# Product brief: six-axis arc welding robot

## Who needs it, and why
- Small fabricators who weld brackets, frames and seats in short runs and have no robot engineer.
- We sell through dealers. They install the robot, change its grease and batteries where it stands, and stock the spares.

## What it does
- MIG/MAG welding at up to 350 A with 1.2 mm wire.
- Comes complete with wire supply, feeder and torch. The control cabinet is separate and exists.

## Targets
- Payload 6 kg, centred 100 mm ahead of the tool flange and 100 mm off its axis.
- Reach 1,405 mm, from the first axis to the wrist centre.
- First three axes at least 130 deg/s; wrist axes at least 280 deg/s.
- First axis at least 150 degrees each way. With the torch fitted, the wrist bends 60 degrees up and 100 down, and the torch turns 150 degrees each way.
- Repeatability within 0.1 mm.
- At most 160 kg bare, 190 kg complete with a full spool.
- If the controller fails, the first four axes still meet a mechanical stop.
- A knock on the torch stops the robot.

## Must fit
- Pedestal top 400 mm square; four M16 anchors on a 300 mm square.
- Tool flange ISO 9409-1-40-4-M6.
- Wire spool D300, 15 kg.
- Cabinet: 200 V servo outputs and 24 V, through two 16 B multipole plugs.

## Environment and standards
- Spatter, fume and grinding dust, two shifts.
- Feeder to IEC 60974-5; no welding current through the bearings.

## Volume, cost and shop
- 300 a year.
- Factory cost at most 14,000 dollars, without the cabinet.
- We are a machine shop that finishes and assembles. No single tool may cost over 15,000 dollars. Our mill travels 640 mm; longer work waits for the one gantry machine.

## Design

## What the arm has to hold up

The links are 180 mm forward to the shoulder, 590 mm to the elbow, 115 mm up and 625 mm to the wrist centre. Reach is 180 + 590 + √(625² + 115²) = 1,405.5 mm.

I estimate the masses, with drives, at 26 kg for the lower arm, 14 for the elbow, 8 for the feeder, 6 for the forearm and 2.3 for the wrist, plus 6 kg of payload. At the worst angles:

| Axis | Working | Needed, N m | Rated / peak, N m |
|---|---|---|---|
| J2 | (26 × 0.30 + 36.3 × 0.59 + 12.3) × 9.81 | 407 | 600 / 1,500 |
| J3 | 12.3 kg m × 9.81, forearm dipping | 121 | 240 / 612 |
| J4, J5 | 6 × 9.81 × 0.224, plus 1 for the wrist | 14 | 34 / 74; 19 / 43 |
| J6 | 6 × 9.81 × 0.10 | 6 | 18 / 43 |

J1 carries no weight but turns about 53 kg m² at full stretch. Its rated 412 N m gives 7.8 rad/s², so it reaches 150 deg/s in about 0.34 s, leaving out the rotor.

## Where the welding gear rides

| Choice | Taken | Alternative, and why it loses |
|---|---|---|
| Balance | none | A balancer or parallel link adds joints and cost; J2 already holds the arm with a third of its rating spare |
| Spool | on the turret | Beside the feeder, its 15.7 kg adds 15.7 × 9.81 × 0.715 = 110 N m and takes J2 to 517 of 600 |
| Feeder | above the elbow | On the turret it saves J2 56 N m, but the torch cable must then follow J2 and J3 too |
| Torch cable | outside a solid wrist | A hollow wrist frees the cable but needs large-bore reducers and bearings; the cost aim speaks against it |
| J6 motor | in the fork | Behind the wrist, a 96 mm motor doesn't fit the 76 mm between the J5 axis and the slot's end |

## Drives that dealers can stock

J1 and J2 use the same type of 2 kW motor, and J5 and J6 the same types of 100 W motor and reducer. That keeps cost and spares down.

J1 to J3 have cycloidal reducers of 121:1 or 126:1, whose main bearings are also the joints' bearings. J4 to J6 have 80:1 strain-wave units with crossed roller bearings. One encoder step at J1 moves the wrist centre 2π × 1,405 / (131,072 × 126) = 0.0005 mm, so reducers and structure set the repeatability.

The J1 to J3 motors turn at up to 160 / 6 × 126 = 3,360 rpm of their 5,000. The wrist motors reach about 4,850 of 6,000.

J5's belt runs under one fork cover. J6's runs under the other, to a cross shaft on the J5 axis and a pair of mitre gears. The gears sit ahead of the reducer, so their play is divided by 80. J6's motor turns once for each turn of J5, which the controller adds.

## Iron below the elbow, aluminium beyond it

The lower arm is a closed box, 60 mm deep and about 109 mm wide at the waist, with 7 mm walls. Strength is no issue: 1,500 N m on its 56,800 mm³ gives 26 MPa, and the 55 kN that J2's stop bears at 0.115 m gives 111; ductile iron yields at 250 or more. Stiffness decides. A mean 222 N m over the 375 mm hollow bends iron by 0.16 mrad, or 0.18 mm at the payload, 1.1 m from the hollow's middle. Aluminium would give 0.42 mm and save only about 10 kg close to the shoulder, some 30 N m. So the arm is ductile iron.

A kilogram at the elbow costs J2 5.8 N m, so the housings from there outward are cast in aluminium.

| Pieces | Material | Process, and what it asks |
|---|---|---|
| Base, turret, lower arm | ductile iron | sand-cast, machined; draft, cores, 2.5 mm of stock |
| Elbow, neck, fork, wrist body | A356 | the same |
| J4 shaft, wrist shafts, trunnion, tool flange | C45 | turned, milled; J4's journal ground |
| J4 sleeve, bearing cap | 6061-T6 | turned, drilled; the sleeve's cable window milled |
| Stop dog | C45 | milled |
| Connector box, hood | DC01 | laser-cut, bent |
| Feeder chassis, spool bracket | S355 | laser-cut; chassis bent |
| Spool cover | ABS | formed from sheet, window milled |

At 300 a year the tool limit leads to sand patterns, not metal dies. The lower arm is 746 mm long, so it alone takes gantry time; both hubs are cut in one setting. The other castings fit the mill.

## Getting wires past turning joints

At J1 six cables lie in a rolling loop between the pedestal and the drum's wall, which leaves the reducer's centre to the input gear. A sleeve then runs through the lower arm to a junction box on the elbow.

J4 turns 340 degrees, 0.94 of a turn. Two flat cables wind three times round its hollow shaft and give about 1.1 turns.

The 28 mm torch cable has 1,100 mm of free length between plug and torch. I want at least 3.5 × 28 = 98 mm of bend radius. As laid at rest it bends to about three diameters, 84 mm, which is less. Hanging freely it should ease to about 102 mm at the tightest pose, which is to be tested; if it stays under 98, the loop must be longer.

## Stopping a runaway, and a knock

At 150 deg/s the outstretched arm holds ½ × 53 × 2.62² = 182 J, and J1's rotor with its gear adds about 25. If the force rises evenly to the 50 kN that lug and dog bear, the buffer must give 2 × 207 / 50 = 8.3 mm, more than walls of 7.3 mm have. So the walls are 14.3 mm thick, which costs 3 degrees of travel each way. But a motor still driving at its peak adds 1,029 / 0.148 = 7 kN, and then they must give 207 / (25 − 7) = 11.5 mm, 80% of their thickness. Polyurethane stiffens well before that, so the blow may pass 50 kN. The walls must be made thicker before release, then tested; J1 has 12 degrees to spare each way. A steel dog under the turret meets a polyurethane saddle on an iron lug. J2 and J3 have cast strikers and lugs, and J4 a pin in a groove. Against a driving motor J2's saddle walls take 7.8 × (55 / 2 − 1,500 / 115) = 113 J, but the stretched arm brings at least ½ × 33 × 2.79² = 128. J3's take 6.8 × (17 / 2 − 612 / 93) = 13 J, but the payload alone brings 17. Both need thicker walls too. The stops lie 1 to 1.5 degrees beyond the working range. With the feeder fitted, though, J3 reaches its upper end only while the lower arm leans at least 10 degrees forward; otherwise the feeder strikes the turret first. The J2 and J3 stops must move in to prevent that, and the travel it costs is to be worked out. A spring-seated sensor behind the torch opens the stop circuit.

## Keeping welding current out

A 16 mm plastic flange separates tool flange and sensor, and no screw joins the two. The feed drive stands on 16 mm insulators, and wire inlet, torch socket and welding plug sit in plastic. The bare wire from spool to feeder is live and needs a conduit. The guide at the spool and the feeder's inlet each have a socket to hold it, but the conduit itself is so far left to the installer. It must come with the robot, long enough for every pose. With the lower arm dipping forward, its ends stand about 1.5 m apart in a straight line. Its way round spool and motors, and the room for its slack when the arm folds, are to be worked out.

## Assembly and service

1. Bolt the J1 and J2 reducers to the turret and lower it on to the pedestal; fit the stop dog, then the J1 and J2 motors.
2. Bolt on the lower arm, then the elbow with its J3 drive and complete J4 cartridge.
3. Add neck, fork, wrist motors, wrist and belts.
4. Draw in the harness, wire the sockets, fill with grease and zero the axes with pin and gauge blade.
5. Fit spool, feeder, wire conduit, sensor and torch.

J1's grease drains by a hose to a port in the drum's side, with the robot anchored. J2 and J3 each have a grease plug beside the motor and one in the lower arm's hub. The encoder batteries hang under a lid on the connector box.

## Check against the brief

| Target | Verdict |
|---|---|
| 6 kg payload | met for holding, by estimated masses; heating over a work cycle to be tested |
| 1,405 mm reach | met, 1,405.5 |
| Speeds | met: 150 to 160 deg/s against 130, and 320 to 360 at the wrist against 280 |
| J1 travel | met: 162 degrees each way against 150 |
| Wrist travel with torch | met for each motion by itself: 70 up and 120 down with the torch on top, against 60 and 100, and 180 each way against 150; both together, and cable life, to be tested |
| Repeatability 0.1 mm | to be tested |
| Mass | met by estimate: 143 of 160 kg bare, 170 of 190 complete |
| Stops on J1 to J4 | missed: fitted on all four, but the feeder can keep J3 from its stop, and the buffers of J1 to J3 are too thin to keep a full-speed blow within what their lugs bear; impacts are to be tested |
| Stop on a knock | sensor fitted; to be tested |
| Pedestal, anchors, flange, spool, plugs | met; the foot is 352 mm square, but above it the connector box overhangs the pedestal by 50 mm and its plug hoods by 150 |
| 350 A, 1.2 mm wire | torch and socket rated for it; heating to be tested |
| IEC 60974-5, insulated bearings | missed until the wire's conduit is supplied; insulation to be tested |
| Dust and spatter, two shifts | J1 to J4 sealed by O-rings and lip seals, J5 and J6 by their reducers; J5's far bearing has only shields and needs a seal; to be tested, and reducer life worked out |
| 14,000 dollars, 15,000 a tool | not costed; parts and patterns must be priced before release; the solid wrist, shared drives, missing balancer and sand patterns serve it |

Weak spots that remain:
- The torch cable's loop stands out nearly 400 mm on the far side, and the cell must keep that room free; buyers are still to be asked.
- J5 and J6 have only the controller's limits.
- The screw list is long for a dealer's stock.

Still open, and missing from the model that follows; all four hold up its release:
- the J2 and J3 stops, moved in
- the wire's conduit
- thicker buffers for J1 to J3
- a seal for J5's far bearing

design.py (build123d, millimetres) builds the pieces and their assembly, and ends with product, the parts list, where each made piece names the folder of its shop programs. Its other words: bodies: what moves as one, the first standing still; joins: how the copies of a body hold; joints: a tree, each at 0 in the pose drawn; couples: gears, screws, belts and cables; cables: drawn only; order: each copy with the way it comes from, and how far; show: about six seconds of the product at work; stands: false if it is held, hung or bolted down; mounted: what a wall, door or bench holds; yearly: how many are made in a year; spec: the ratings, loads, sizes and flows of such a product; drives: what moves each axis; tools: tool points with their payload; unit: two parts of one bought reducer or screw; tolerances: datums, sizes and fits that matter, by piece. Part 1 of 5:

FILE: design.py
"""Six-axis arc welding robot, 6 kg, 1,405 mm, with spool holder, wire feeder, collision sensor and torch."""
import math
from bisect import bisect
from functools import cache
from itertools import accumulate
from typing import NamedTuple

from build123d import *

# ---------------------------------------------------------------- axes
SHOULDER_X, SHOULDER_Z = 180, 395
ARM, ELBOW_RISE, FOREARM, HAND = 590, 115, 625, 100
J1, J2, J3, J5 = -46, -12, 6, 36
J2_RANGE, J3_RANGE, J4_RANGE, OVERTRAVEL = (-90, 155), (-200, 70), 170, 1.5  # the hard stops stand so far beyond the controller's limits
TORCH_PIVOT, TORCH_REACH, TORCH_TILT = (220, 40), 76, 13

UP, DOWN, AHEAD, BEHIND, NEAR, FAR = (0, 0, 1), (0, 0, -1), (1, 0, 0), (-1, 0, 0), (0, -1, 0), (0, 1, 0)
BASE = Rot(0, 0, -J1)
TURRET = Location()
LOWER = Pos(SHOULDER_X, 0, SHOULDER_Z) * Rot(0, J2, 0)
ELBOW = LOWER * Pos(0, 0, ARM) * Rot(0, J3, 0)
FORE = ELBOW * Pos(0, 0, ELBOW_RISE)
WRIST = FORE * Pos(FOREARM, 0, 0) * Rot(0, J5, 0)
TORCH = WRIST * Pos(TORCH_PIVOT[0], 0, TORCH_PIVOT[1]) * Rot(0, TORCH_TILT, 0) * Pos(0, 0, TORCH_REACH)


# Faces, named by the way they look. On far, back and under faces the second coordinate runs backward.
def top(z, x=0, y=0):
    return Plane((x, y, z), (1, 0, 0), (0, 0, 1))


def under(z, x=0, y=0):
    return Plane((x, y, z), (1, 0, 0), (0, 0, -1))


def near(y, x=0, z=0):
    return Plane((x, y, z), (1, 0, 0), (0, -1, 0))


def far(y, x=0, z=0):
    return Plane((x, y, z), (1, 0, 0), (0, 1, 0))


def front(x, y=0, z=0):
    return Plane((x, y, z), (0, 1, 0), (1, 0, 0))


def back(x, y=0, z=0):
    return Plane((x, y, z), (0, 1, 0), (-1, 0, 0))


def polar(r, angle):
    return r * math.cos(math.radians(angle)), r * math.sin(math.radians(angle))


def circle_of(count, across):
    """A screw circle that straddles the axes."""
    return [polar(across / 2, 360 * (k + 0.5) / count) for k in range(count)]


def corners_of(u, v):
    return [(u, v), (-u, v), (-u, -v), (u, -v)]


# ---------------------------------------------------------------- shop standards
PITCH = {3: 0.5, 4: 0.7, 5: 0.8, 6: 1, 8: 1.25, 10: 1.5, 12: 1.5}  # M12 is fine, for glands and fittings
TAP_DRILL = {3: 2.5, 4: 3.3, 5: 4.2, 6: 5, 8: 6.8, 10: 8.5, 12: 10.5}
CLEAR = {3: 3.4, 4: 4.5, 5: 5.5, 6: 6.6, 8: 9, 10: 11, 12: 13.5}
HEAD = {3: 5.5, 4: 7, 5: 8.5, 6: 10, 8: 13, 10: 16, 12: 18}
KEY = {3: 2.5, 4: 3, 5: 4, 6: 5, 8: 6, 10: 8, 12: 10}
FIT = 0.04  # play of a pilot in its bore, taken off the pilot
PRESS, LIGHT_PRESS = 0.02, 0.012  # a bearing's outer ring in its seat, N7; the lighter one up to 18 across
K6 = {8: 0.006, 17: 0.006, 45: 0.01}  # oversize of a journal that turns under its load, the middle of k6; its bearing has C3 clearance
LEAD = 0.5  # lead-in chamfer
RING_LEAD, RING_ANGLE = 2, 20  # lead-in where an O-ring enters, to ISO 3601-2
DOWEL, DOWEL_LONG, DOWEL_POSITION = 5, 16, 0.02
ZERO_PIN, ZERO_SLOT = 6, 3  # mastering: a pin passes two holes of J1 to J4 at their zero; a gauge blade lies in two slots of J5 and J6
STOCK = 2.5  # machining stock on castings
POINT = 140  # drill point
CLINCH_HOLE, STANDOFF_HOLE, STANDOFF_LONG = 5.4, 4.2, 10  # self-clinching M4 nuts and M3 standoffs


class Holes(NamedTuple):
    """Equal holes that go in against the face's normal."""
    face: Plane
    spots: list
    d: float
    depth: float
    tapped: bool = False
    through: bool = True
    sink: tuple = ()  # counterbore: diameter, depth; countersink: diameter alone
    reamed: bool = False

    @property
    def drill(self):
        return TAP_DRILL[self.d] if self.tapped else self.d

    @property
    def drilled(self):
        """How far the drill's full diameter goes."""
        return self.depth + (0.5 if self.through else 3 * PITCH[self.d] if self.tapped else 0)

    def seats(self, above=0):
        """The places of screws that bear so far above the face, or in the counterbore."""
        sunk = self.sink[1] if len(self.sink) == 2 else 0
        return [self.face.location * Pos(u, v, above - sunk) for u, v in self.spots]

    def threads(self):
        return [{"male": False, "d": self.d, "pitch": PITCH[self.d], "from": list(s.position), "to": list((s * Pos(0, 0, -self.depth)).position)} for s in self.seats()]


def tapped(face, spots, m, depth, through=False):
    return Holes(face, spots, m, depth, True, through)


def clearance(face, spots, m, depth, sink=()):
    return Holes(face, spots, CLEAR[m], depth, sink=sink)


def reamed(face, spots, d, depth, through=False):
    return Holes(face, spots, d, depth, through=through, reamed=True)


class Bore(NamedTuple):
    """A seat with a lead-in, sunk from the face."""
    face: Plane
    d: float
    depth: float
    ringed: bool = False

    @property
    def lead(self):
        """Width and depth of the lead-in."""
        return (RING_LEAD * math.tan(math.radians(RING_ANGLE)), RING_LEAD) if self.ringed else (LEAD, LEAD)


class Striker(NamedTuple):
    """A lug on the lower arm under a polyurethane saddle: its radius from the joint, and half the width of lug and saddle."""
    r: float
    lug: float
    half: float


# ---------------------------------------------------------------- bought drives, to catalogue sizes
class Servo(NamedTuple):
    square: float
    pilot: float
    circle: float
    screw: int
    flange: float
    stator: float
    brake: float
    length: float
    cap: float
    shaft: float
    stub: float
    grams: float

    @property
    def spots(self):
        return circle_of(4, self.circle)


class Cycloid(NamedTuple):
    rim: float
    pilot: float
    output: float
    length: float
    flange: tuple
    case_circle: float
    case_screw: int
    output_count: int
    output_circle: float
    output_screw: int
    ring: float  # bore of the O-ring on the output face, inside its screws
    ratio: int
    grams: float

    @property
    def case_spots(self):
        return circle_of(16, self.case_circle)

    @property
    def output_spots(self):
        return circle_of(self.output_count, self.output_circle)


class Wave(NamedTuple):
    rim: float
    body: float
    output: float
    pilot: float
    case_circle: float
    output_circle: float
    screw: int
    grams: float

    @property
    def case_spots(self):
        return circle_of(8, self.case_circle)

    @property
    def output_spots(self):
        return circle_of(8, self.output_circle)


SERVO_100 = Servo(100, 95, 115, 8, 12, 135, 172, 215, 88, 19, 55, 6300)
SERVO_80 = Servo(80, 70, 90, 6, 8, 85, 122, 148, 68, 19, 35, 3100)
SERVO_60 = Servo(60, 50, 70, 4, 7, 45, 69, 129, 50, 11, 30, 1300)
SERVO_40 = Servo(40, 30, 46, 3, 5, 48, 76, 96, 36, 8, 20, 640)  # ordered with the short shaft
SERVO_PLUGS = (105, 196)  # power and encoder receptacles above the large motor's flange
CYCLOID_42 = Cycloid(159, 136, 118, 65.5, (23, 43), 148, 6, 8, 84, 10, 64, 126, 6300)
CYCLOID_60 = Cycloid(183, 160, 140, 69.5, (22, 42), 172, 6, 16, 104, 8, 85, 121, 8900)
CYCLOID_25 = Cycloid(133, 113, 94, 62, (20, 39), 123, 5, 12, 70, 6, 55, 126, 3800)
WAVE_20 = Wave(88, 70, 60, 50, 79, 54, 4, 750)
WAVE_17 = Wave(76, 62, 47, 44, 69, 34, 3, 560)
WAVE_BODY, WAVE_LENGTH, WAVE_STUB, WAVE_RECESS, WAVE_RATIO = 27, 33, 47, 30, 80
GEAR_SHANK = 24  # input gears of the cycloidal reducers
RING_GROOVE = 1.6  # depth of an O-ring's groove in a pilot
AXLE, AXLE_END, FLAT, FLAT_LONG = 8, 10, 3.5, 6  # wrist shafts, and their flats from the axis
PULLEY_TEETH, BELT_PITCH, PULLEY_WIDE, BELT_WIDE = 28, 3, 10, 6
PULLEY_R = PULLEY_TEETH * BELT_PITCH / math.tau - 0.38
MITRE_TEETH, MITRE_BACK, MITRE_SCREW = 25, 24, 19.5  # module 1

# ---------------------------------------------------------------- base
FOOT, FOOT_HALF, FOOT_WAIST, FOOT_TOP, FOOT_SEAT = 150, 176, 148, 22, 20
DRUM_R, DRUM_TOP, DRUM_WALL = 132, 214, 9
J1_OUTPUT = 173  # the reducer's face on the pedestal
PEDESTAL_R, PEDESTAL_TOP, PEDESTAL_SEAT = 66, J1_OUTPUT + 3, J1_OUTPUT - 17
DUCT_FACE, BOX_BACK, BOX_HALF, BOX_LOW, BOX_HIGH = -158, -250, 88, 30, 163
BOX_MID = (BOX_LOW + BOX_HIGH) / 2
SHEET, BEND_R = 2, 2
BOX_RELIEF, BOX_GAP, SOCKET_HIGH = 6, 0.3, 29
# The J1 stop: an iron lug on duct and drum under a polyurethane saddle. Lug and dog bear 50 kN; whether the saddle's 14 mm walls keep a full-speed blow within that is to be tested.
J1_LUG_HALF, J1_LUG_TOP, J1_BUFFER, J1_BUFFER_LOW, BUFFER_ROOF = 10, 203, (DUCT_FACE + 1, -132, -25, 25), BOX_HIGH + 2, 4
ANCHORS = Holes(top(FOOT_TOP), corners_of(FOOT, FOOT), 18, FOOT_TOP)  # M16 anchors on a 300 square
JACK_X, JACK_STROKE = 116, 5  # 34 from the anchors, which leaves room for their washers and a socket
ANCHOR_SEATS = (FOOT - JACK_X + 36, 36, *corners_of((FOOT + JACK_X) / 2, FOOT))  # for the anchor's washer and the jack screw's lock nut
BUFFER_PAD, DUCT_HALF = (DUCT_FACE - 22, J1_BUFFER[1] + 1, -25, 25), 100
JACKS = tapped(top(FOOT_SEAT), corners_of(JACK_X, FOOT), 10, FOOT_SEAT, True)
FLOOR_DRAINS = clearance(under(0), circle_of(4, 200), 8, 14)  # they take the fixture's screws too
PEDESTAL_PILOT = Bore(top(PEDESTAL_TOP), CYCLOID_42.output, 3)
PEDESTAL_HOLES = clearance(top(J1_OUTPUT), CYCLOID_42.output_spots, 10, J1_OUTPUT - PEDESTAL_SEAT + STOCK)
PEDESTAL_SEATS = Holes(under(PEDESTAL_SEAT - STOCK), CYCLOID_42.output_spots, 18, 0, through=False, sink=(18, STOCK))
PEDESTAL_DRAIN = tapped(top(J1_OUTPUT), [(0, 0)], 10, J1_OUTPUT - PEDESTAL_SEAT + STOCK, True)
# A hose leads J1's grease from there through the pedestal's wall to a port in the drum, below and beyond the harness loop
DRAIN_Z, DRAIN_FACE, DRAIN_PORT_LONG, HOSE_TAIL = 45, 1.5 - DRUM_R, 14, 22
DRAIN_SEAT = Holes(near(DRAIN_FACE - 2, 0, DRAIN_Z), [(0, 0)], 24, 0, through=False, sink=(24, 2))
DRAIN_TAP = tapped(near(DRAIN_FACE, 0, DRAIN_Z), [(0, 0)], 12, DRUM_WALL, True)
DRAIN_WAY = Holes(near(-PEDESTAL_R - 3, 0, DRAIN_Z), [(0, 0)], TAP_DRILL[12], 14)
DUCT_TAPS = tapped(back(DUCT_FACE, 0, BOX_MID), corners_of(77, 55), 5, 10)
EARTH_TAP, LUG_THICK, LUG_LONG = tapped(DUCT_TAPS.face, [(-60, -55)], 5, 10), 0.8, 18
ENTRY, ENTRY_THICK, ENTRY_TAPS = (-84, 84, -24, 38, 4), 12, tapped(DUCT_TAPS.face, [(-77, 7), (77, 7)], 5, 10)  # the harness is gripped here
BUFFER_TAP = tapped(top(J1_LUG_TOP), [(-150, 0)], 6, 14)
J1_ZERO = [(-139, 0)]
BASE_ZERO = reamed(top(J1_LUG_TOP), J1_ZERO, ZERO_PIN, 12)
BOX_PANEL = back(BOX_BACK, 0, BOX_MID)
SOCKET_Y, SOCKET_HOLES, SOCKET_CUT = 43, corners_of(16, 51.5), (35, 82)  # Han 16 B panel cut-out
SOCKET_NUTS = Holes(BOX_PANEL, [(y + u, v) for y in (-SOCKET_Y, SOCKET_Y) for u, v in SOCKET_HOLES], CLINCH_HOLE, SHEET)
# Where the six cables leave the power and the signal socket: diameter, across, height; and how each socket's cables pass the entry frame
PINS = [(d, side * SOCKET_Y + u, BOX_MID + v) for d, side, u, v in ((9, -1, -8, -24), (9, -1, 8, -24), (6, 1, -8, -24), (6, 1, 8, -24), (13, -1, 0, 10), (10, 1, 0, 10))]
ENTRY_WAYS = [(d, (DUCT_FACE - ENTRY_THICK / 2, y + 14 * (y < 0), z), (0.8, 0.6, 0) if y < 0 else AHEAD) for d, y, z in PINS]
BOARD_SIZE, BOARD_THICK, BOARD_LIFT, BOARD_SPOTS = (48, 116), 1.6, STANDOFF_LONG - SHEET, corners_of(14, 53)
CELLS_AT, HOLDER_PEGS = [(-10.5, 16), (10.5, 16)], [(6, -2.75), (-6, -49.25)]  # plus poles of two AA holders
BOX_STUD = Holes(BOX_PANEL, [(-75, 0)], 5, SHEET)  # the box's own earth, masked from the powder
# The cells hang under a lid on the box. Through its hatch they are changed, and the contacts are snapped into the sockets after the box is on
HATCH_X, HATCH, BOX_LID = -204, (-28, 28, -62, 62, 4), (76, 156)
HATCH_NUTS = Holes(top(BOX_HIGH, HATCH_X), corners_of(24, 70), CLINCH_HOLE, SHEET)
BOARD_POSTS = Holes(top(BOX_HIGH + SHEET, HATCH_X), BOARD_SPOTS, STANDOFF_HOLE, SHEET)
BOARD = under(BOX_HIGH - BOARD_LIFT, HATCH_X)

# ---------------------------------------------------------------- turret
DISC_R, DISC_LOW, DISC_RIM, DISC_HIGH = 155, J1_OUTPUT + CYCLOID_42.flange[1], 230, 241
# Rows: height, across, rear, front, fullness of the front and the rear half.
TOWER = [(226, -104, 104, -96, 146, (1.8, 2), 0), (250, -88, 88, -83, 140, (1.8, 2), 0), (279, -87, 87, -81, 164, (1.7, 2), 0),
         (307, -83, 83, -80, 184, (1.7, 2), 0), (340, -80, 80, -79, 190, (1.7, 2), 0), (410, -80, 80, -79, 188, (1.7, 2), 0), (490, -79, 79, -79, 180, (1.7, 2), 0)]
COWL_RIM = [(-130, 200), (230, 200), (230, 486), (122, 486), (62, 412, 150), (2, 362, 90), (-130, 360)]
J1_MOTOR, WELL_R, MOTOR_WALL = 335, 71, 24
ARM_FACE = -92  # both reducers' output faces
RING_R, RING_NEAR, RING_FAR = 100, ARM_FACE + CYCLOID_60.flange[1], 42
RING_CLEAR, RING_PAD = 103, 82  # radii that are faced for the reducer and the motor
STOP_BOSS = [(136, 258, 6), (217, 258, 6), (217, 330), (136, 330)]
# The J2 and J3 stops: strikers on the lower arm's inner face meet cast lugs at both ends of travel. J2's bear 55 kN and J3's 17 kN
J2_STRIKER, J3_STRIKER, STRIKER_LONG, STRIKER_TOP = Striker(115, 14, 22), Striker(93, 8, 15), 26, ARM_FACE + 20
J2_STRIKER_AT, J3_STRIKERS_AT = 90, (-83, -117)
LUG_TOP, LUG_DRAFT, LUG_LEAN, J2_LUG_SPAN = ARM_FACE + 4, 1.2, 1.4, 20  # lean: what the draft takes off a flank where it is met
TRACK_R, TRACK_FLOOR = 134, -61  # the cowl is recessed for the striker
BLISTER = (8, -22, 290, 69)  # the cowl's swell round the J1 grease room: its centre and radius
SPOOL_PAD, DOG_FACE, DOG_Z, DOG_BOSS = 98, 140, 231, 156
CABLE_SLOT, SLOT_DEEP = (-104, -10, 40, 96), 36  # x, y, width, length
GROMMET_SUNK, HARNESS_SEAT_D = 2.5, 40  # the grommet's flange lies in a recess, clear of the drum's rim
# Where the six cables pass the slot's grommet: diameter, place and direction
GROMMET_Z = DISC_LOW + 8
SLOT_WAYS = [(9, -105, 21, UP), (9, -95, 28, UP), (6, -104, 9, UP), (6, -92, 14, UP), (13, -106, -12, (0, -0.5, 0.87)), (10, -93, -26, (0, -0.5, 0.87))]
HARNESS_SEAT = top(DISC_RIM, -119, 62)
LASHING_HOLES = clearance(under(DISC_LOW), circle_of(4, 284), 8, DISC_RIM + 4 - DISC_LOW)  # for the transport lock and the fixture
TURRET_J1_ZERO = reamed(under(DISC_LOW), J1_ZERO, ZERO_PIN, 18, True)
J2_ZERO, ZERO_LUG = (27, 100), (RING_NEAR + 4, 8)  # from the shoulder; the lug's two faces
TURRET_J2_ZERO = reamed(near(ZERO_LUG[0], SHOULDER_X, SHOULDER_Z), [J2_ZERO], ZERO_PIN, ZERO_LUG[1] - ZERO_LUG[0], True)
J1_PILOT = Bore(under(DISC_LOW), CYCLOID_42.pilot, 27, ringed=True)
J1_CASE_TAPS = tapped(under(DISC_LOW), CYCLOID_42.case_spots, 6, 12)
J1_MOTOR_PILOT = Bore(top(J1_MOTOR), SERVO_100.pilot, 8, ringed=True)
J1_MOTOR_TAPS = tapped(top(J1_MOTOR), SERVO_100.spots, 8, 15.5)
J1_FILL = tapped(top(J1_MOTOR), [(0, -58)], 10, MOTOR_WALL, True)
J2_PILOT = Bore(near(RING_NEAR, SHOULDER_X, SHOULDER_Z), CYCLOID_60.pilot, 29, ringed=True)
J2_CASE_TAPS = tapped(J2_PILOT.face, CYCLOID_60.case_spots, 6, 12)
J2_MOTOR_PILOT = Bore(far(RING_FAR, SHOULDER_X, SHOULDER_Z), SERVO_100.pilot, 8, ringed=True)
J2_MOTOR_TAPS = tapped(J2_MOTOR_PILOT.face, SERVO_100.spots, 8, 15.5)
J2_FILL = tapped(J2_MOTOR_PILOT.face, [(0, -58)], 10, MOTOR_WALL, True)
SPOOL_TAPS = tapped(far(SPOOL_PAD, -18, 305), corners_of(18, 20), 8, 14.5)
DOG_TAPS = tapped(front(DOG_FACE, 0, DOG_Z), [(-22, 0), (22, 0)], 10, 19, True)
HARNESS_TAPS = tapped(under(DISC_LOW, *tuple(HARNESS_SEAT.origin)[:2]), [(-7, 4), (7, 4)], 5, DISC_RIM - DISC_LOW, True)
DOG_HALF, DOG_THICK, DOG_LOW, DOG_HEAD, DOG_TOP = 16, 30, 178, 34, 244
DOG_POCKET = (-DOG_HEAD, DOG_HEAD, DISC_LOW - 20, DOG_TOP, 10)  # its walls and roof take the blow, and the screws hold the dog in it
DOG_SIDE = [(DOG_HALF, DOG_LOW, 3), (DOG_HALF, DISC_LOW + 1, 6.5), (DOG_HEAD - FIT, DISC_LOW + 1, 1), (DOG_HEAD - FIT, DOG_TOP - FIT, 10.5)]
DOG_OUTLINE = DOG_SIDE + [(-u, v, r) for u, v, r in reversed(DOG_SIDE)]
DOG_HOLES = clearance(DOG_TAPS.face.offset(DOG_THICK), DOG_TAPS.spots, 10, DOG_THICK, (17, 12))
HARNESS_WIDE, HARNESS_FOOT, HARNESS_HIGH, HARNESS_THICK = 28, 24, 66, 4
TIE_SLOT, PLUG_TAIL, SLEEVE_WIDE = (8, 4), 66, 36
HARNESS_HOLES = clearance(top(HARNESS_THICK), [(u, -v) for u, v in HARNESS_TAPS.spots], 5, HARNESS_THICK)
HARNESS_SLOTS = [(u, v) for u in (-8, 8) for v in (32, 54)]

# ---------------------------------------------------------------- spool holder
SPOOL_AT, SPOOL_PLATE = (-178, 515), 8
SPOOL_POST, POST_SECTION = 90, (-30, 30, -35, 35)  # it stands the spool clear of the J3 motor and the feeder
POST_HOLES = clearance(top(SPOOL_POST), SPOOL_TAPS.spots, 8, SPOOL_POST)
SPOOL_FACE = far(SPOOL_PAD + SPOOL_POST + SPOOL_PLATE, *SPOOL_AT)
SPOOL_ARM = [(-358, 661, 4), (-192, 434, 60), (-60, 308, 40), (-60, 268, 8), (14, 268, 8), (14, 410, 40), (-106, 540, 100), (-315, 702, 4)]
SPOOL_EYE = (-324, 667)
PAN_R, PAN_DEEP, PAN_WALL, PAN_LIP, PAN_DRAFT = 160, 62, 2, 170, 3
LID_AT = 2 * PAN_DEEP + 0.5
PAN_TAPS = tapped(SPOOL_FACE, [(0, -44), (-44, 0), (0, 44), (-92, -52)], 5, SPOOL_PLATE, True)
PAN_HOLES, ARBOR_HOLE = clearance(top(PAN_WALL), PAN_TAPS.spots, 5, PAN_WALL), clearance(top(PAN_WALL), [(0, 0)], 10, PAN_WALL)
ARBOR_FOOT, COIL_R, WIRE_OUT = 22, 135, PAN_DEEP
FOOT_HOLE = Holes(top(PAN_WALL), [(0, 0)], ARBOR_FOOT + 1, PAN_WALL)  # the arbor bears on the bracket, not on the plastic
# The wire runs straight from the coil through a window in both halves of the cover to a guide on the bracket's tip, at the coil's middle
WINDOW_AT, WIRE_WINDOW, WINDOW_DEEP = 146, (145, 185, -25, 25, 8), 24
GUIDE_POST, GUIDE_HIGH, GUIDE_AIM, GUIDE_OUT = 20, WIRE_OUT + 14, -99, 26
GUIDE_FOOT, GUIDE_TAP = tapped(under(0), [(0, 0)], 10, 20), tapped(front(GUIDE_POST / 2, 0, WIRE_OUT), [(0, 0)], 12, GUIDE_POST, True)

# ---------------------------------------------------------------- lower arm
HUB_R, TOP_R, BACK_R, FRONT_R = 88, 68, 2300, 620
ARM_OUT, ARM_PARTING, ARM_WALL, POCKET_FLOOR = -152, -138, 7, -112
HUB_FACE = ARM_FACE + 3
POCKETS = [((-2, 0), 68, (-27, 112), 37), ((0, ARM), 52, (-28, 488), 34)]  # two circles each
HOLLOW = (119, 494)
HUB_PADS = [((0, 0), 77), ((0, ARM), 54)]
CLAMP_SEAT, CLAMP_PLATE, CLAMP_SPAN, SLEEVE = -124, (62, 50, 3), 46, 26
CLAMPS = [near(CLAMP_SEAT, -20, 82).rotated((0, -12, 0)), near(CLAMP_SEAT, -21, 514).rotated((0, 14, 0))]
CLAMP_SPOTS = [(-CLAMP_SPAN / 2, 0), (CLAMP_SPAN / 2, 0)]
CLAMP_SLOTS = corners_of(17, 15)
CLAMP_TAPS = [tapped(face, CLAMP_SPOTS, 5, 9) for face in CLAMPS]
PLATE_SEAT, PLATE_SIZE, PLATE_SPOTS = ARM_OUT - 1, (72, 32, 3), [(-20, 0), (20, 0)]
PLATE_TAPS = [tapped(near(PLATE_SEAT, -42, z), PLATE_SPOTS, 5, ARM_WALL + 1, True) for z in (209, 417)]
HUB_PILOTS = [Bore(far(HUB_FACE), CYCLOID_60.output, 3), Bore(far(HUB_FACE, 0, ARM), CYCLOID_25.output, 3)]
HUB_HOLES = [clearance(near(POCKET_FLOOR), CYCLOID_60.output_spots, 8, ARM_FACE - POCKET_FLOOR, (14.5, 9)),
             clearance(near(POCKET_FLOOR, 0, ARM), CYCLOID_25.output_spots, 6, ARM_FACE - POCKET_FLOOR, (11, 7))]
HUB_PLUGS = tapped(near(POCKET_FLOOR), [(2, -35), (0, ARM)], 10, ARM_FACE - POCKET_FLOOR, True)
ARM_DRAINS = clearance(near(ARM_FACE - ARM_WALL), [(-42, 132), (-22, 136), (-42, 476), (-22, 472)], 6, ARM_WALL)  # they take the fixture's screws too
STRIKERS = [(s, far(STRIKER_TOP, 0, z).location * Rot(0, 0, -angle) * Pos(s.r, 0)) for s, z, angle in ((J2_STRIKER, 0, J2_STRIKER_AT), *[(J3_STRIKER, ARM, a) for a in J3_STRIKERS_AT])]
STOP_TAPS = [tapped(Plane(place), [(0, 0)], 6, 14) for _, place in STRIKERS]
J3_ZERO = polar(87, -100)  # from the elbow's axis
ARM_ZEROS = reamed(far(ARM_FACE), [(J2_ZERO[0], -J2_ZERO[1]), (J3_ZERO[0], -ARM - J3_ZERO[1])], ZERO_PIN, 12)

# ---------------------------------------------------------------- elbow
KNUCKLE_R, KNUCKLE_NEAR, KNUCKLE_FAR = 77, ARM_FACE + CYCLOID_25.flange[1], 30
KNUCKLE_CLEAR, KNUCKLE_PAD = 79, 64
# Rows: along the forearm, low, high, across, fullness.
HOOD = [(-85, 8, 165, -48, 48, 2.6, 0), (-20, 30, 172, -56, 56, 2.5, 0), (50, 50, 176, -60, 60, 2.3, 0), (120, 54, 176, -60, 60, 2.1, 0), (185, 55, 175, -59, 59, 2, 0)]
HOOD_SIDE = [(-82, 0), (92, 0), (180, 190), (64, 190), (-30, 96, 150), (-72, 36, 30)]
WEB = [(10, -66, 120, -40, 40, 3.2, 0), (60, -44, 120, -40, 40, 3.2, 0), (108, 6, 120, -38, 38, 3, 0), (150, 42, 120, -32, 32, 2.6, 0), (182, 66, 120, -20, 20, 2.2, 0)]
NOSE_R, NOSE_FACE, BARREL_ROOM = 55, 188, 47
POST_X, POST_TOP, SADDLE_HALF = (62, 144), 72, 44
TIE_SEAT = near(-54, 160, 80)
TIE_PAD, TAG_PAD, JUNCTION_PAD = (-19, 19, -20, 17, 6), (-62, 62, -9, 30, 6), (-38, 38, -30, 30, 6)
# A junction box on the far side covers a hatch, through which the wrist's cables are drawn out of the J4 cartridge
JUNCTION_SEAT, JUNCTION_HATCH, HATCH_DEEP = far(62, 143, ELBOW_RISE + 20), (50, 22), 30
JUNCTION_HALF, JUNCTION_HIGH, JUNCTION_WALL, TERMINALS = (49, 32), 30, 3, 22
JUNCTION_LID_TAPS = tapped(top(JUNCTION_HIGH), corners_of(43, 26), 4, 11)
JUNCTION_GLANDS = [(13, far(32, 22, 15)), (10, far(32, -2, 15)), (9, front(49, -10, 15))]  # power trunk, signal trunk, feeder
JUNCTION_SOCKETS = [(16, far(32, -28, 15)), (16, back(-49, 0, 15)), (12, back(-49, 19, 15)), (12, back(-49, -19, 15))]  # power of J3 and J4, their encoders
GLAND_LONG, PLUG_LONG = 22, 42
J3_PILOT = Bore(near(KNUCKLE_NEAR), CYCLOID_25.pilot, 27, ringed=True)
J3_CASE_TAPS = tapped(J3_PILOT.face, CYCLOID_25.case_spots, 5, 13)
J3_MOTOR_PILOT = Bore(far(KNUCKLE_FAR), SERVO_80.pilot, 8, ringed=True)
J3_MOTOR_TAPS = tapped(J3_MOTOR_PILOT.face, SERVO_80.spots, 6, 14)
J3_FILL = tapped(J3_MOTOR_PILOT.face, [(-46.5, 0)], 10, 21, True)
WEB_DRAINS = Holes(near(-42), [(110, 34), (124, 50)], 8, 84)  # they take the fixture's screws too
ZERO_HOLE = reamed(near(-32), [J3_ZERO], ZERO_PIN, 40, True)  # it takes the fixture's third screw too
J4_ZERO, J4_LUG_END, J4_LUG_HALF = 61, 68, 8  # radii of the hole and of the two lugs under J4
ELBOW_J4_ZERO = reamed(front(NOSE_FACE - 2, 0, ELBOW_RISE), [(0, -J4_ZERO)], ZERO_PIN, 12, True)
NOSE_PILOT = Bore(front(NOSE_FACE, 0, ELBOW_RISE), 90, 24)  # it runs out into the barrel's cored room
NOSE_TAPS = tapped(NOSE_PILOT.face, circle_of(8, 99), 4, 10.5)
NOSE_DOWEL = reamed(NOSE_PILOT.face, [(-49.5, 0)], DOWEL, 9)
POST_TAPS = tapped(top(ELBOW_RISE + POST_TOP), [(x, y) for x in POST_X for y in (-33, 33)], 6, 12.5)
TAG_SIZE, TAG_SPOTS = (52, 15, 3), [(-17, 0), (17, 0)]
TAG_TAPS = tapped(near(-SADDLE_HALF, 103, ELBOW_RISE + 56), TAG_SPOTS, 4, 9)
TIE_TAPS = tapped(TIE_SEAT, HARNESS_TAPS.spots, 5, 12)
JUNCTION_TAPS = tapped(JUNCTION_SEAT, [(0, -17), (0, 17)], 4, 8.5)

# ---------------------------------------------------------------- J4 cartridge, along the forearm
J4_MOTOR, J4_PLATE = 62, 14
J4_OUTPUT = J4_MOTOR + J4_PLATE + WAVE_LENGTH
SLEEVE_BACK, SLEEVE_FRONT, J4_BEARING = J4_OUTPUT - WAVE_BODY, 212, 186
JOURNAL, SHAFT_WAIST, SHAFT_BORE, SHAFT_END, SHAFT_FLANGE = 45, 34, 20, 222, 65
BEARING_6009 = (JOURNAL, 75, 16)
SHAFT_SLOT = (146, 48, 12)  # middle, length, width
# Three equal grommets grip the flat cables and keep dust out: in the shaft, on a ledge in the sleeve's window, and in the junction box's floor
FLAT_SEAT, FLAT_WAY, FLAT_GRIP = SHAFT_SLOT[1:], (45, 9), 7
SLEEVE_WINDOW, SLEEVE_WINDOW_DEEP = far(33, JUNCTION_SEAT.origin.X, JUNCTION_SEAT.origin.Z - ELBOW_RISE), 10
J4_PLATE_HOLES = clearance(back(J4_MOTOR), WAVE_20.case_spots, 4, J4_PLATE, (7.5, 5))
J4_MOTOR_TAPS = tapped(back(J4_MOTOR), SERVO_60.spots, 4, J4_PLATE, True)
J4_RING, J4_CORD, J4_GROOVE = 54, 1.5, (2, 1.15)  # O-rings in both faces of the motor plate; width and depth of their grooves
J4_RING_FACES = [back(J4_MOTOR), front(J4_MOTOR + J4_PLATE)]
SLEEVE_TAPS = tapped(back(SLEEVE_BACK), WAVE_20.case_spots, 4, 12)
SLEEVE_HOLES = clearance(front(SLEEVE_FRONT), NOSE_TAPS.spots, 4, SLEEVE_FRONT - NOSE_FACE, (7.5, 8))
SLEEVE_DOWEL = reamed(SLEEVE_HOLES.face, NOSE_DOWEL.spots, DOWEL, SLEEVE_HOLES.depth, True)
J4_STOP_R, J4_STOP_PIN, J4_STOP_OUT, J4_TRACK = 44, (6, 20), 6, (8, 4.5)  # a pin in the sleeve runs in a groove of the neck, whose ends stop J4
J4_STOP_HOLE = reamed(SLEEVE_HOLES.face, [(0, J4_STOP_R)], J4_STOP_PIN[0] - PRESS, J4_STOP_PIN[1] - J4_STOP_OUT + 1)  # an undersize dowel reamer keeps the pin tight
J4_TRACK_END = J4_RANGE + OVERTRAVEL - math.degrees((J4_TRACK[0] - J4_STOP_PIN[0]) / 2 / J4_STOP_R)
SHAFT_HOLES = clearance(front(J4_OUTPUT + 12), WAVE_20.output_spots, 4, 12, (8, 4.5))  # the heads lie sunk, away from the cables
# Seven M6 at 11 kN keep the neck's joint shut to 510 N m, against 330 at J3's peak, and carry 157 N m of torque, against J4's 74.
SHAFT_CIRCLE, NECK_WASHER = 34, (6.4, 11, 1.6)
SHAFT_TAPS = tapped(front(SHAFT_END), [polar(SHAFT_CIRCLE / 2, 45 * k) for k in range(1, 8)], 6, 15.5)
SHAFT_DOWEL = reamed(SHAFT_TAPS.face, [(SHAFT_CIRCLE / 2, 0)], DOWEL, 9)

# ---------------------------------------------------------------- forearm
NECK_BACK, NECK_FRONT, NECK_SEAT, NECK_BORE, NECK_SPIGOT, NECK_WALL = 214, 398, 232, 46, 51, 5.5
NECK = [(54, 230), (49.5, 250), (43.5, 280), (38.5, 312), (36, 345), (35.5, 380)]
NECK_PILOT = Bore(back(NECK_BACK), JOURNAL, SHAFT_END - NECK_BACK)
NECK_HOLES = clearance(back(SHAFT_END), SHAFT_TAPS.spots, 6, NECK_SEAT - SHAFT_END + STOCK)
NECK_DOWEL = reamed(NECK_HOLES.face, SHAFT_DOWEL.spots, DOWEL, NECK_HOLES.depth, True)
NECK_ZERO = reamed(back(NECK_BACK + 2), [(0, J4_ZERO)], ZERO_PIN, 10, True)
NECK_TAPS = tapped(front(NECK_FRONT), circle_of(6, 60), 5, 12)
SPIGOT_DOWEL = reamed(NECK_TAPS.face, [(30, 0)], DOWEL, 9)
COLLAR_R, COLLAR_ROOM, COLLAR_SEAT = 42, 36, NECK_FRONT + 10
CHEEK_R, CHEEK_BACK, CHEEK_IN, CHEEK_FLOOR, CHEEK_OUT, COVER = 45, 481, 40, 50, 72, 4
CHEEK_MID, CHEEK_SPAN = (CHEEK_BACK + FOREARM) / 2, FOREARM - CHEEK_BACK
BELT_ROOM, SLOT_FLOOR, SLOT_WINDOW = 39.5, 549, 70
J5_CENTRES, J6_CENTRES = 108, 153  # belts of 300 and 390
MOTOR_WINDOW = (494.5, 91, 45)  # middle, length, height
MOTOR_PLATE, MOTOR_EAR, MOTOR_SLOT = 5, 28, (8.5, 4.5)
PULLEY_Y = 59.5
COVER_SPOTS = [(x, z) for x in (492, 545, 588) for z in (-38.5, 38.5)]
COLLAR_PILOT = Bore(back(NECK_FRONT), NECK_SPIGOT, COLLAR_SEAT - NECK_FRONT + STOCK)
COLLAR_HOLES = clearance(back(NECK_FRONT), NECK_TAPS.spots, 5, COLLAR_SEAT - NECK_FRONT + STOCK)
COLLAR_DOWEL = reamed(COLLAR_HOLES.face, SPIGOT_DOWEL.spots, DOWEL, COLLAR_HOLES.depth, True)
FORK_ZERO = front(FOREARM + CHEEK_R - 1, -(CHEEK_IN + CHEEK_OUT) / 2), CHEEK_OUT - CHEEK_IN + 8  # floor and length of the slot
CHEEK_BORES = [Bore(side(y, FOREARM), WAVE_17.body, CHEEK_FLOOR - CHEEK_IN + 1) for side, y in ((near, -CHEEK_FLOOR), (far, CHEEK_FLOOR))]
CHEEK_TAPS = [tapped(b.face, WAVE_17.case_spots, 3, CHEEK_FLOOR - CHEEK_IN, True) for b in CHEEK_BORES]
MOTOR_SEATS = [near(-CHEEK_FLOOR, FOREARM - J5_CENTRES), far(CHEEK_FLOOR, FOREARM - J6_CENTRES)]
MOTOR_SEAT_TAPS = [tapped(face, [(0, -MOTOR_EAR), (0, MOTOR_EAR)], 4, 8, True) for face in MOTOR_SEATS]
COVER_TAPS = [tapped(face, COVER_SPOTS, 4, 10) for face in (near(-CHEEK_OUT), far(CHEEK_OUT))]
COVER_HOLES = clearance(top(COVER), [(x - CHEEK_MID, z) for x, z in COVER_SPOTS], 4, COVER, (9,))
COVER_EDGE = 1.5
# The wrist motors plug in under the far cover: power above the belt, encoders below it
LEAD_SOCKETS, LEAD_PLUGS, LEAD_WAYS, LEAD_EAR = [far(CHEEK_FLOOR, 568, z) for z in (25, -25)], (14, 10), (-3.4, 3.4), 14
LEAD_TAPS = [tapped(face, [(LEAD_EAR, 0)], 3, 6.5) for face in LEAD_SOCKETS]
MOTOR_PLATE_PILOT = Bore(top(MOTOR_PLATE), SERVO_40.pilot, MOTOR_PLATE + 0.5)
MOTOR_PLATE_TAPS = tapped(top(MOTOR_PLATE), SERVO_40.spots, 3, MOTOR_PLATE, True)

# ---------------------------------------------------------------- wrist
WRIST_R, WRIST_FACE, J6_OUTPUT = 38, 57, 90
WRIST_ROWS = [(-WRIST_R, -38, 38, -38, 38, 6, 0), (4, -38, 38, -38, 38, 6, 0), (26, -38, 38, -41, 41, 3.2, 0), (45, -38, 38, -41, 41, 2.1, 0), (WRIST_FACE + 5, -38, 38, -39.5, 39.5, 2, 0)]
J5_OUTPUT, WRIST_SEAT, GEAR_ROOM, TRUNNION_SEAT, PINION_BEARING = WAVE_BODY - CHEEK_FLOOR, -17, 42, 29, 29
BEARING_688, BEARING_6805, BEARING_6903 = (AXLE, 16, 5), (25, 37, 7), (17, 30, 7)
CAP_IN, CAP_OUT, TRUNNION_END = 42, CHEEK_FLOOR + 6, 54
CHEEK_FLOAT = 0.5  # room behind the cheek bearing's inner ring: the J5 reducer alone locates the wrist along its axis
J5_RECESS = Bore(near(-WRIST_R), 64, WRIST_R + J5_OUTPUT - 2)
J5_PILOT = Bore(near(J5_OUTPUT - 2), WAVE_17.output, 2)
J5_HOLES = clearance(near(J5_OUTPUT), WAVE_17.output_spots, 3, WRIST_SEAT - J5_OUTPUT + STOCK)
TRUNNION_RECESS = Bore(far(WRIST_R), 64, WRIST_R - TRUNNION_SEAT)
TRUNNION_PILOT = Bore(far(TRUNNION_SEAT), GEAR_ROOM, TRUNNION_SEAT - WRIST_SEAT)
TRUNNION_TAPS = tapped(TRUNNION_PILOT.face, circle_of(6, 51), 3, 7.5)
J6_PILOT = Bore(front(WRIST_FACE), WAVE_17.pilot, WRIST_FACE - PINION_BEARING - BEARING_6903[2] - 2)
SLIP = 0.02  # the rings that no tool can press are slid home, on retaining compound
PINION_SEAT = Bore(front(PINION_BEARING + BEARING_6903[2] + 2), BEARING_6903[1] + SLIP, BEARING_6903[2] + 2)
WRIST_ZERO = near(1 - WRIST_R, WRIST_FACE - 4), 14  # floor and length of the slot that J5 and J6 are mastered to
J6_CASE_TAPS = tapped(J6_PILOT.face, WAVE_17.case_spots, 3, 7.5)
TRUNNION_HOLES = clearance(far(TRUNNION_SEAT + 6), TRUNNION_TAPS.spots, 3, 6)
CAP_HOLES = clearance(far(CAP_OUT), WAVE_17.case_spots, 3, CAP_OUT - CHEEK_FLOOR)
PINION_SCREW, CROSS_FLATS = 48, (MITRE_SCREW, PULLEY_Y + PULLEY_WIDE / 2)
PINION_SOCKET = Holes(front(WRIST_FACE - 4), [(0, 0)], AXLE, 13, through=False, reamed=True)
PINION_TAP = tapped(far(10, PINION_SCREW), [(0, 0)], 4, 7, True)
# Tool flange to ISO 9409-1-40-4-M6.
FLANGE_RECESS, FLANGE_SOCKET = Bore(back(J6_OUTPUT - 2), WAVE_17.output, 2), Bore(front(HAND), 25, 5)
FLANGE_HOLES = clearance(front(HAND), WAVE_17.output_spots, 3, HAND - J6_OUTPUT, (6, 4))
FLANGE_TAPS = tapped(front(HAND), circle_of(4, 40), 6, HAND - J6_OUTPUT, True)
FLANGE_DOWEL = Holes(front(HAND), [(0, 20)], 6, HAND - J6_OUTPUT, reamed=True)
FLANGE_R, FLANGE_SPIGOT = 30, 49.98  # the spigot lies in the middle of 50 h8
FLANGE_ZERO = back(HAND - 6, -FLANGE_R - 2), 6

# ---------------------------------------------------------------- torch set
SENSOR_BACK, SENSOR_FRONT, SENSOR_HALF, SENSOR_FLOOR = HAND + 16, 168, 33, 8
# An insulating flange keeps welding current out of the wrist's bearings: no screw passes through it, and 3 mm lie between its two sets
ADAPTER_HOLES = clearance(front(SENSOR_BACK), FLANGE_TAPS.spots, 6, SENSOR_BACK - HAND, (11, 9))
ADAPTER_TAPS = tapped(ADAPTER_HOLES.face, circle_of(4, 62), 5, 10)
SENSOR_DOWEL = (0, -20)
SENSOR_HOLES = clearance(front(SENSOR_FRONT), ADAPTER_TAPS.spots, 5, SENSOR_FRONT - SENSOR_BACK, (9.5, SENSOR_FRONT - SENSOR_BACK - SENSOR_FLOOR))
BRACKET_HALF, BRACKET_FOOT, LINK_THICK, LINK_WIDE = 24, 10, 12, 40
SENSOR_TAPS = tapped(front(SENSOR_FRONT), [(-17, 0), (0, -17), (17, 0)], 6, 14)
TORCH_D, TORCH_BEND, TORCH_KNEE, TORCH_NOSE = 32, 22, 118, 132
LINK_FACE, COLLAR_OUT, EAR_END = -1, 22, -35
BRACKET_SIDE = [(SENSOR_FRONT, -BRACKET_HALF), (SENSOR_FRONT + BRACKET_FOOT, -BRACKET_HALF), (SENSOR_FRONT + BRACKET_FOOT, 7, 8.5), (206, 7, 12), (249, 40, 17), (216, 68, 17), (190, 32, 14), (SENSOR_FRONT, 32)]
CLAMP_BORE = Bore(front(LINK_WIDE / 2), TORCH_D, LINK_WIDE + 0.5)
BRACKET_HOLES = clearance(back(SENSOR_FRONT), [(u, -v) for u, v in SENSOR_TAPS.spots], 6, BRACKET_FOOT)
BRACKET_FAR, PIVOT_BOSS, PIVOT_BOSS_HIGH = far(LINK_FACE + LINK_THICK, *TORCH_PIVOT), 20, 4  # a boss on the far side lengthens the pivot's thread
PIVOT_TAP = tapped(near(LINK_FACE, *TORCH_PIVOT), [(0, 0)], 10, LINK_THICK + PIVOT_BOSS_HIGH, True)
PIVOT_HOLE = clearance(near(LINK_FACE - LINK_THICK, 0, -TORCH_REACH), [(0, 0)], 10, LINK_THICK)
PIVOT_PIN, TORCH_KEY = 13, (4, TORCH_D / 2 + 2)  # a dowel so far from the pivot sets the torch's tilt; a key and a collar set its roll and depth
BRACKET_DOWEL = reamed(PIVOT_TAP.face, [polar(PIVOT_PIN, 90 - TORCH_TILT)], DOWEL, LINK_THICK, True)
CLAMP_DOWEL = reamed(PIVOT_HOLE.face, [(0, PIVOT_PIN)], DOWEL, LINK_THICK, True)
EAR_HOLES = clearance(far(LINK_THICK - LINK_FACE, 0, -28), [(-10, 0), (10, 0)], 5, LINK_THICK)
LINK_TAPS = tapped(near(LINK_FACE - LINK_THICK, 0, -28), EAR_HOLES.spots, 5, LINK_THICK, True)

# ---------------------------------------------------------------- wire feeder, along the forearm
FEEDER_BACK, FEEDER_FRONT, FEEDER_NEAR, FEEDER_FAR, FEEDER_LOW, FEEDER_HIGH = -16, 267, -80, 120, 94, 293
FEEDER_MID, WIRE_Z = (FEEDER_NEAR + FEEDER_FAR) / 2, 192
HOOD_SHEET, CHASSIS_LIP, CHASSIS_HALF, CHASSIS_SILL = 1.5, 20, 96, 52
CHASSIS_BACK, CHASSIS_FRONT = FEEDER_BACK + 2, FEEDER_FRONT - 2
SHELF, SHELF_WINDOW, SHELF_THICK = (4, 220, -76, 116), (82, 124, -40, 80), 6
FITTING_HOLE, EURO_HOLE, CONTROL_HOLE = 12.5, 30, 20.5
INSULATORS = [(x, FEEDER_MID + y) for x in (26, 203) for y in (-78, 78)]
FEED_X = 150
# The welding circuit is insulated from the case, to IEC 60974-5: the drive stands on insulators, and inlet, torch socket and welding plug sit in plastic
INSULATOR_LONG = FEEDER_LOW - POST_TOP - SHELF_THICK
FEED_FEET = tapped(under(FEEDER_LOW + SHEET + INSULATOR_LONG, FEED_X, FEEDER_MID + 20), corners_of(36, 12), 6, 16)

HOOD_NUTS = Holes(top(FEEDER_HIGH - HOOD_SHEET, (FEEDER_BACK + FEEDER_FRONT) / 2, FEEDER_MID), corners_of(127, 70), CLINCH_HOLE, SHEET)
BACK_COUPLINGS, FRONT_COUPLINGS = [(-70, 112), (-38, 112)], [(48, 112), (76, 112)]  # from the middle, height
GAS_INLET, CONTROL = (24, WIRE_Z + 30), (190, 126)  # the control socket sits in the far sill
WELD_INLET, WELD_HOLE = (62, 262), 30.5  # for the welding source's lead
EURO_NUTS = Holes(front(CHASSIS_FRONT, FEEDER_MID, WIRE_Z), circle_of(4, 62), CLINCH_HOLE, SHEET)
GRIP = (112, 143, 24, 44)  # x, z, width, height


# ================================================================ features
def shape(*corners):
    """A sketch through corners (u, v), or (u, v, radius) where they are rounded."""
    with BuildSketch(mode=Mode.PRIVATE) as s:
        Polygon(*[c[:2] for c in corners], align=None)
        for u, v, r in (c for c in corners if len(c) == 3):
            fillet(s.vertices().sort_by_distance((u, v, 0))[0], r)
    return s.sketch


def oblong(u0, u1, v0, v1, r=0):
    return shape(*[(u, v, r) if r else (u, v) for u, v in ((u0, v0), (u1, v0), (u1, v1), (u0, v1))])


def discs(d, *spots):
    with BuildSketch(mode=Mode.PRIVATE) as s:
        with Locations(*(spots or [(0, 0)])):
            Circle(d / 2)
    return s.sketch


def slots(length, width, *spots, angle=0):
    with BuildSketch(mode=Mode.PRIVATE) as s:
        with Locations(*(spots or [(0, 0)])):
            SlotOverall(length, width, angle)
    return s.sketch


def hexagon(flats):
    return shape(*[polar(flats / math.sqrt(3), 60 * k) for k in range(6)])


def teardrop(a, ra, b, rb):
    """Two circles and their common tangents."""
    a, b = Vector(a), Vector(b)
    way = (b - a).normalized()
    turn = math.degrees(math.acos((ra - rb) / (b - a).length))
    left, right = way.rotate(Axis.Z, turn), way.rotate(Axis.Z, -turn)
    with BuildSketch(mode=Mode.PRIVATE) as s:
        with BuildLine():
            ThreePointArc(a + left * ra, a - way * ra, a + right * ra)
            Line(a + right * ra, b + right * rb)
            ThreePointArc(b + right * rb, b + way * rb, b + left * rb)
            Line(b + left * rb, a + left * ra)
        make_face()
    return s.sketch


def raised(face, sketch, height, taper=0, mode=Mode.ADD):
    """Extrudes a sketch from a face; a negative height goes into it."""
    return extrude(face.location * sketch, abs(height), face.z_dir * math.copysign(1, height), taper=taper, mode=mode)


def cut(face, sketch, height):
    raised(face, sketch, height, mode=Mode.SUBTRACT)


def spun(face, *profile, mode=Mode.ADD):
    """Revolves a profile of (radius, height) about the face's normal."""
    revolve(face.location * Plane.XZ.location * shape(*profile), Axis(face.origin, face.z_dir), mode=mode)


def rounds(face, *steps, mode=Mode.ADD):
    """A stepped round of (diameter, from, to) along the face's normal."""
    spun(face, (0, steps[0][1]), *[(d / 2, h) for d, a, b in steps for h in (a, b)], (0, steps[-1][2]), mode=mode)


def drafted(sketch, y0, y1, taper=1.5, edge=0, parting=0):
    """A side view drawn both ways from the parting, with draft and rounded edges."""
    with BuildPart(mode=Mode.PRIVATE) as p:
        raised(near(parting), sketch, parting - y0, taper)
        raised(far(parting), sketch.mirror(Plane.XZ).faces()[0].moved(Location()), y1 - parting, taper)
        if edge:
            levels = p.faces().filter_by(Plane.XZ).sort_by(Axis.Y)
            fillet(levels[0].edges() + levels[-1].edges(), edge)
    return p.part


def ends_drafted(x0, x1, pull=Rot()):
    """Trims a casting's ends along X to faces that lean 1.5 degrees from the parting."""
    add(pull * drafted(oblong(x0, x1, -250, 250), -100, 100), mode=Mode.INTERSECT)


def bore(*seats):
    for s in seats:
        r, (wide, deep) = s.d / 2, s.lead
        spun(s.face, (0, -s.depth), (r, -s.depth), (r, -deep), (r + wide, 0), (0, 0), mode=Mode.SUBTRACT)


def drill(*patterns):
    cutters = []
    for h in patterns:
        tip = h.drill / 2 / math.tan(math.radians(POINT / 2))
        side = [(h.drill / 2, -h.drilled), (0, -h.drilled - tip)] if h.depth else [(0, -h.sink[1])]
        if h.tapped:
            side = [(h.d / 2, -h.drilled), (h.drill / 2, -h.drilled), side[1]] if h.through else [(h.d / 2, -h.depth), (h.drill / 2, -h.depth), *side]
        if len(h.sink) == 2:
            mouth = [(h.sink[0] / 2, 0.5), (h.sink[0] / 2, -h.sink[1])] + [(h.d / 2, -h.sink[1])] * bool(h.depth)
        elif h.sink:
            mouth = [(h.sink[0] / 2, 0.5), (h.sink[0] / 2, 0), (h.d / 2, (h.d - h.sink[0]) / 2)]
        else:
            mouth = [(h.d / 2, 0.5)]
        cutter = Solid.revolve((Plane.XZ * shape((0, 0.5), *mouth, *side)).face(), 360, Axis.Z)
        cutters += [h.face.location * Pos(u, v) * cutter for u, v in h.spots]
    add(cutters, mode=Mode.SUBTRACT)


def zero_slot(floor, length):
    cut(floor, slots(length, ZERO_SLOT), 6)


def bend_radius(t):
    return max(BEND_R, t)


def folded(t, *corners):
    """The section of a bent sheet: corners are those of its outside, and it lies to their left."""
    ways = [(Vector(b) - Vector(a)).normalized() for a, b in zip(corners, corners[1:])]
    lefts = [Vector(-w.Y, w.X) * t for w in ways]
    inner = [Vector(c) + shift for c, shift in zip(corners, [lefts[0], *(a + b for a, b in zip(lefts, lefts[1:])), lefts[-1]])]
    inner = [(v.X, v.Y) for v in reversed(inner)]
    return shape(corners[0], *[(*c, bend_radius(t) + t) for c in corners[1:-1]], corners[-1], inner[0], *[(*c, bend_radius(t)) for c in inner[1:-1]], inner[-1])


def section(x, y0, y1, z0, z1, n, mid, slope):
    """The outline across X at x: y0 to y1 wide at height mid, z0 to z1 high. n: 2 an ellipse, 6 nearly square."""
    y, half, edges = (y0 + y1) / 2, (y1 - y0) / 2, []
    for high, power in zip((z1 - mid, z0 - mid), n):
        lean = min(slope * abs(high), 0.6 * half)
        turns = [k * math.pi / 400 for k in range(401)]
        rise = [abs(math.sin(t)) ** (2 / power) if 0 < k < 400 else 0 for k, t in enumerate(turns)]
        fine = [Vector(x, y + (half - lean * r) * math.copysign(abs(math.cos(t)) ** (2 / power), math.cos(t)), mid + high * r) for t, r in zip(turns, rise)]
        run = [0, *accumulate((b - a).length for a, b in zip(fine, fine[1:]))]
        spots = [(bisect(run, s := run[-1] * k / 12) - 1, s) for k in range(1, 12)]
        points = [fine[0], *(fine[i] + (fine[i + 1] - fine[i]) * ((s - run[i]) / (run[i + 1] - run[i])) for i, s in spots), fine[-1]]
        ways = [Vector(0, -lean, way * high).normalized() * (run[-1] / 12) for way in (1, -1)]
        edges.append(Edge.make_spline(points, ways, parameters=list(range(13)), scale=False))
    return Wire(edges)


def even(rows, count=16):
    """Rows at even steps, on curves that pass through the given ones and never overshoot them."""
    flat = [(*r[:5], *(r[5] if isinstance(r[5], tuple) else (r[5], r[5])), r[6]) for r in rows]
    steps = [math.hypot(b[0] - a[0], max(abs(v - u) for u, v in zip(a[1:5], b[1:5]))) for a, b in zip(flat, flat[1:])]
    rates = [[(v - u) / h for u, v in zip(a, b)] for a, b, h in zip(flat, flat[1:], steps)]
    slopes = [rates[0], *([2 * p * q / (p + q) if p * q > 0 else 0 for p, q in zip(a, b)] for a, b in zip(rates, rates[1:])), rates[-1]]
    out = []
    for i in range(count):
        s, k = i * sum(steps) / (count - 1), 0
        while k < len(steps) - 1 and s > steps[k]:
            s, k = s - steps[k], k + 1
        t, h = s / steps[k], steps[k]
        r = [(1 + 2 * t) * (1 - t) ** 2 * a + t * (1 - t) ** 2 * h * p + t * t * (3 - 2 * t) * b + t * t * (t - 1) * h * q for a, b, p, q in zip(flat[k], flat[k + 1], slopes[k], slopes[k + 1])]
        out.append((*r[:5], (r[5], r[6]), r[7]))
    return out


def body(rows, at=Plane.XY, draft=1.5, barrel=0):
    """A smooth solid along X through rows (x, y0, y1, z0, z1, n, mid); barrel closes its start as a round of that radius about Y."""
    if barrel:
        x, y0, y1, z0, z1, n, mid = rows[0]
        rows = [(x + barrel * (1 - math.sqrt(1 - f * f)), y0, y1, z0 * f, z1 * f, n, mid) for f in (0.12, 0.2, 0.3, 0.4, 0.5, 0.6, 0.7, 0.8, 0.87, 0.93, 0.97, 0.99, 1)] + rows[1:]
    return Solid.make_loft([at * section(*r, math.tan(math.radians(draft))) for r in even(rows, 20 if barrel else 16)])


# ================================================================ castings: each is its skin less its cores, then machined
def stop_lug(radii, *flanks):
    """A lug's side view about its joint. Each flank lies beside a ray: the ray's angle, and how far to its left."""
    first, second = ([(*tuple(Vector(r, left).rotate(Axis.Z, angle))[:2], 3) for r in radii] for angle, left in flanks)
    return shape(*first, *reversed(second))


def foot_outline():
    pad = 2 * FOOT - FOOT_HALF - 8
    side = [(FOOT_HALF, FOOT_HALF, 26), (pad, FOOT_HALF, 20), (pad - 40, FOOT_WAIST, 40), (40 - pad, FOOT_WAIST, 40), (-pad, FOOT_HALF, 20)]
    return shape(*[(*list(Vector(u, v).rotate(Axis.Z, 90 * k))[:2], r) for k in range(4) for u, v, r in side])


@cache
def base_skin():
    with BuildPart() as p:
        raised(top(-STOCK), foot_outline(), FOOT_TOP + STOCK, 2)
        fillet(p.faces().sort_by(Axis.Z)[-1].edges(), 3)
        spun(top(0), (0, 0), (DRUM_R + 9, 0), (DRUM_R + 8, FOOT_TOP - 1), (DRUM_R, FOOT_TOP + 2, 8), (DRUM_R - 3.5, DRUM_TOP + STOCK), (0, DRUM_TOP + STOCK))
        with BuildPart() as duct:
            raised(top(-STOCK), oblong(DUCT_FACE - STOCK - 2.5, -40, -BOX_HALF - 3.5, BOX_HALF + 3.5, 8), BOX_HIGH - 2 + STOCK, 1.1)
            fillet(duct.faces().sort_by(Axis.Z)[-1].edges(), 3)
        raised(top(BOX_HIGH - 6), oblong(DUCT_FACE - 1.8, -122, -J1_LUG_HALF - 0.8, J1_LUG_HALF + 0.8, 3), J1_LUG_TOP + STOCK - BOX_HIGH + 6, 1.1)
    return p.part


@cache
def base_cores():
    with BuildPart() as drum:  # the harness room, and the way to the connector box
        inner = DRUM_R - DRUM_WALL
        spun(top(0), (PEDESTAL_R + 2, 14, 8), (inner, 14, 8), (inner - 3.5, DRUM_TOP + STOCK), (inner - 6, DRUM_TOP + 32), (0, DRUM_TOP + 32),
             (0, PEDESTAL_TOP + STOCK), (PEDESTAL_R - 1, PEDESTAL_TOP + STOCK, 3))
        with BuildPart() as pocket:
            raised(top(14), oblong(DUCT_FACE + 15, -80, -79, 79, 10), 136)
            fillet(pocket.edges().filter_by(Plane.XY), 5)
        raised(back(-88, 0, BOX_MID - 3), oblong(-69, 69, -47, 47, 14), 100)
        raised(top(-STOCK), oblong(DUCT_FACE - 50, DUCT_FACE - 1.5, -80, 80, 5), BOX_HIGH - 8, 1.1)
    with BuildPart() as pedestal:
        spun(top(0), (0, -28), (PEDESTAL_R - 10, -28), (PEDESTAL_R - 8, -STOCK), (PEDESTAL_R - 11, PEDESTAL_SEAT - STOCK, 4), (0, PEDESTAL_SEAT - STOCK))
    return drum.part, pedestal.part
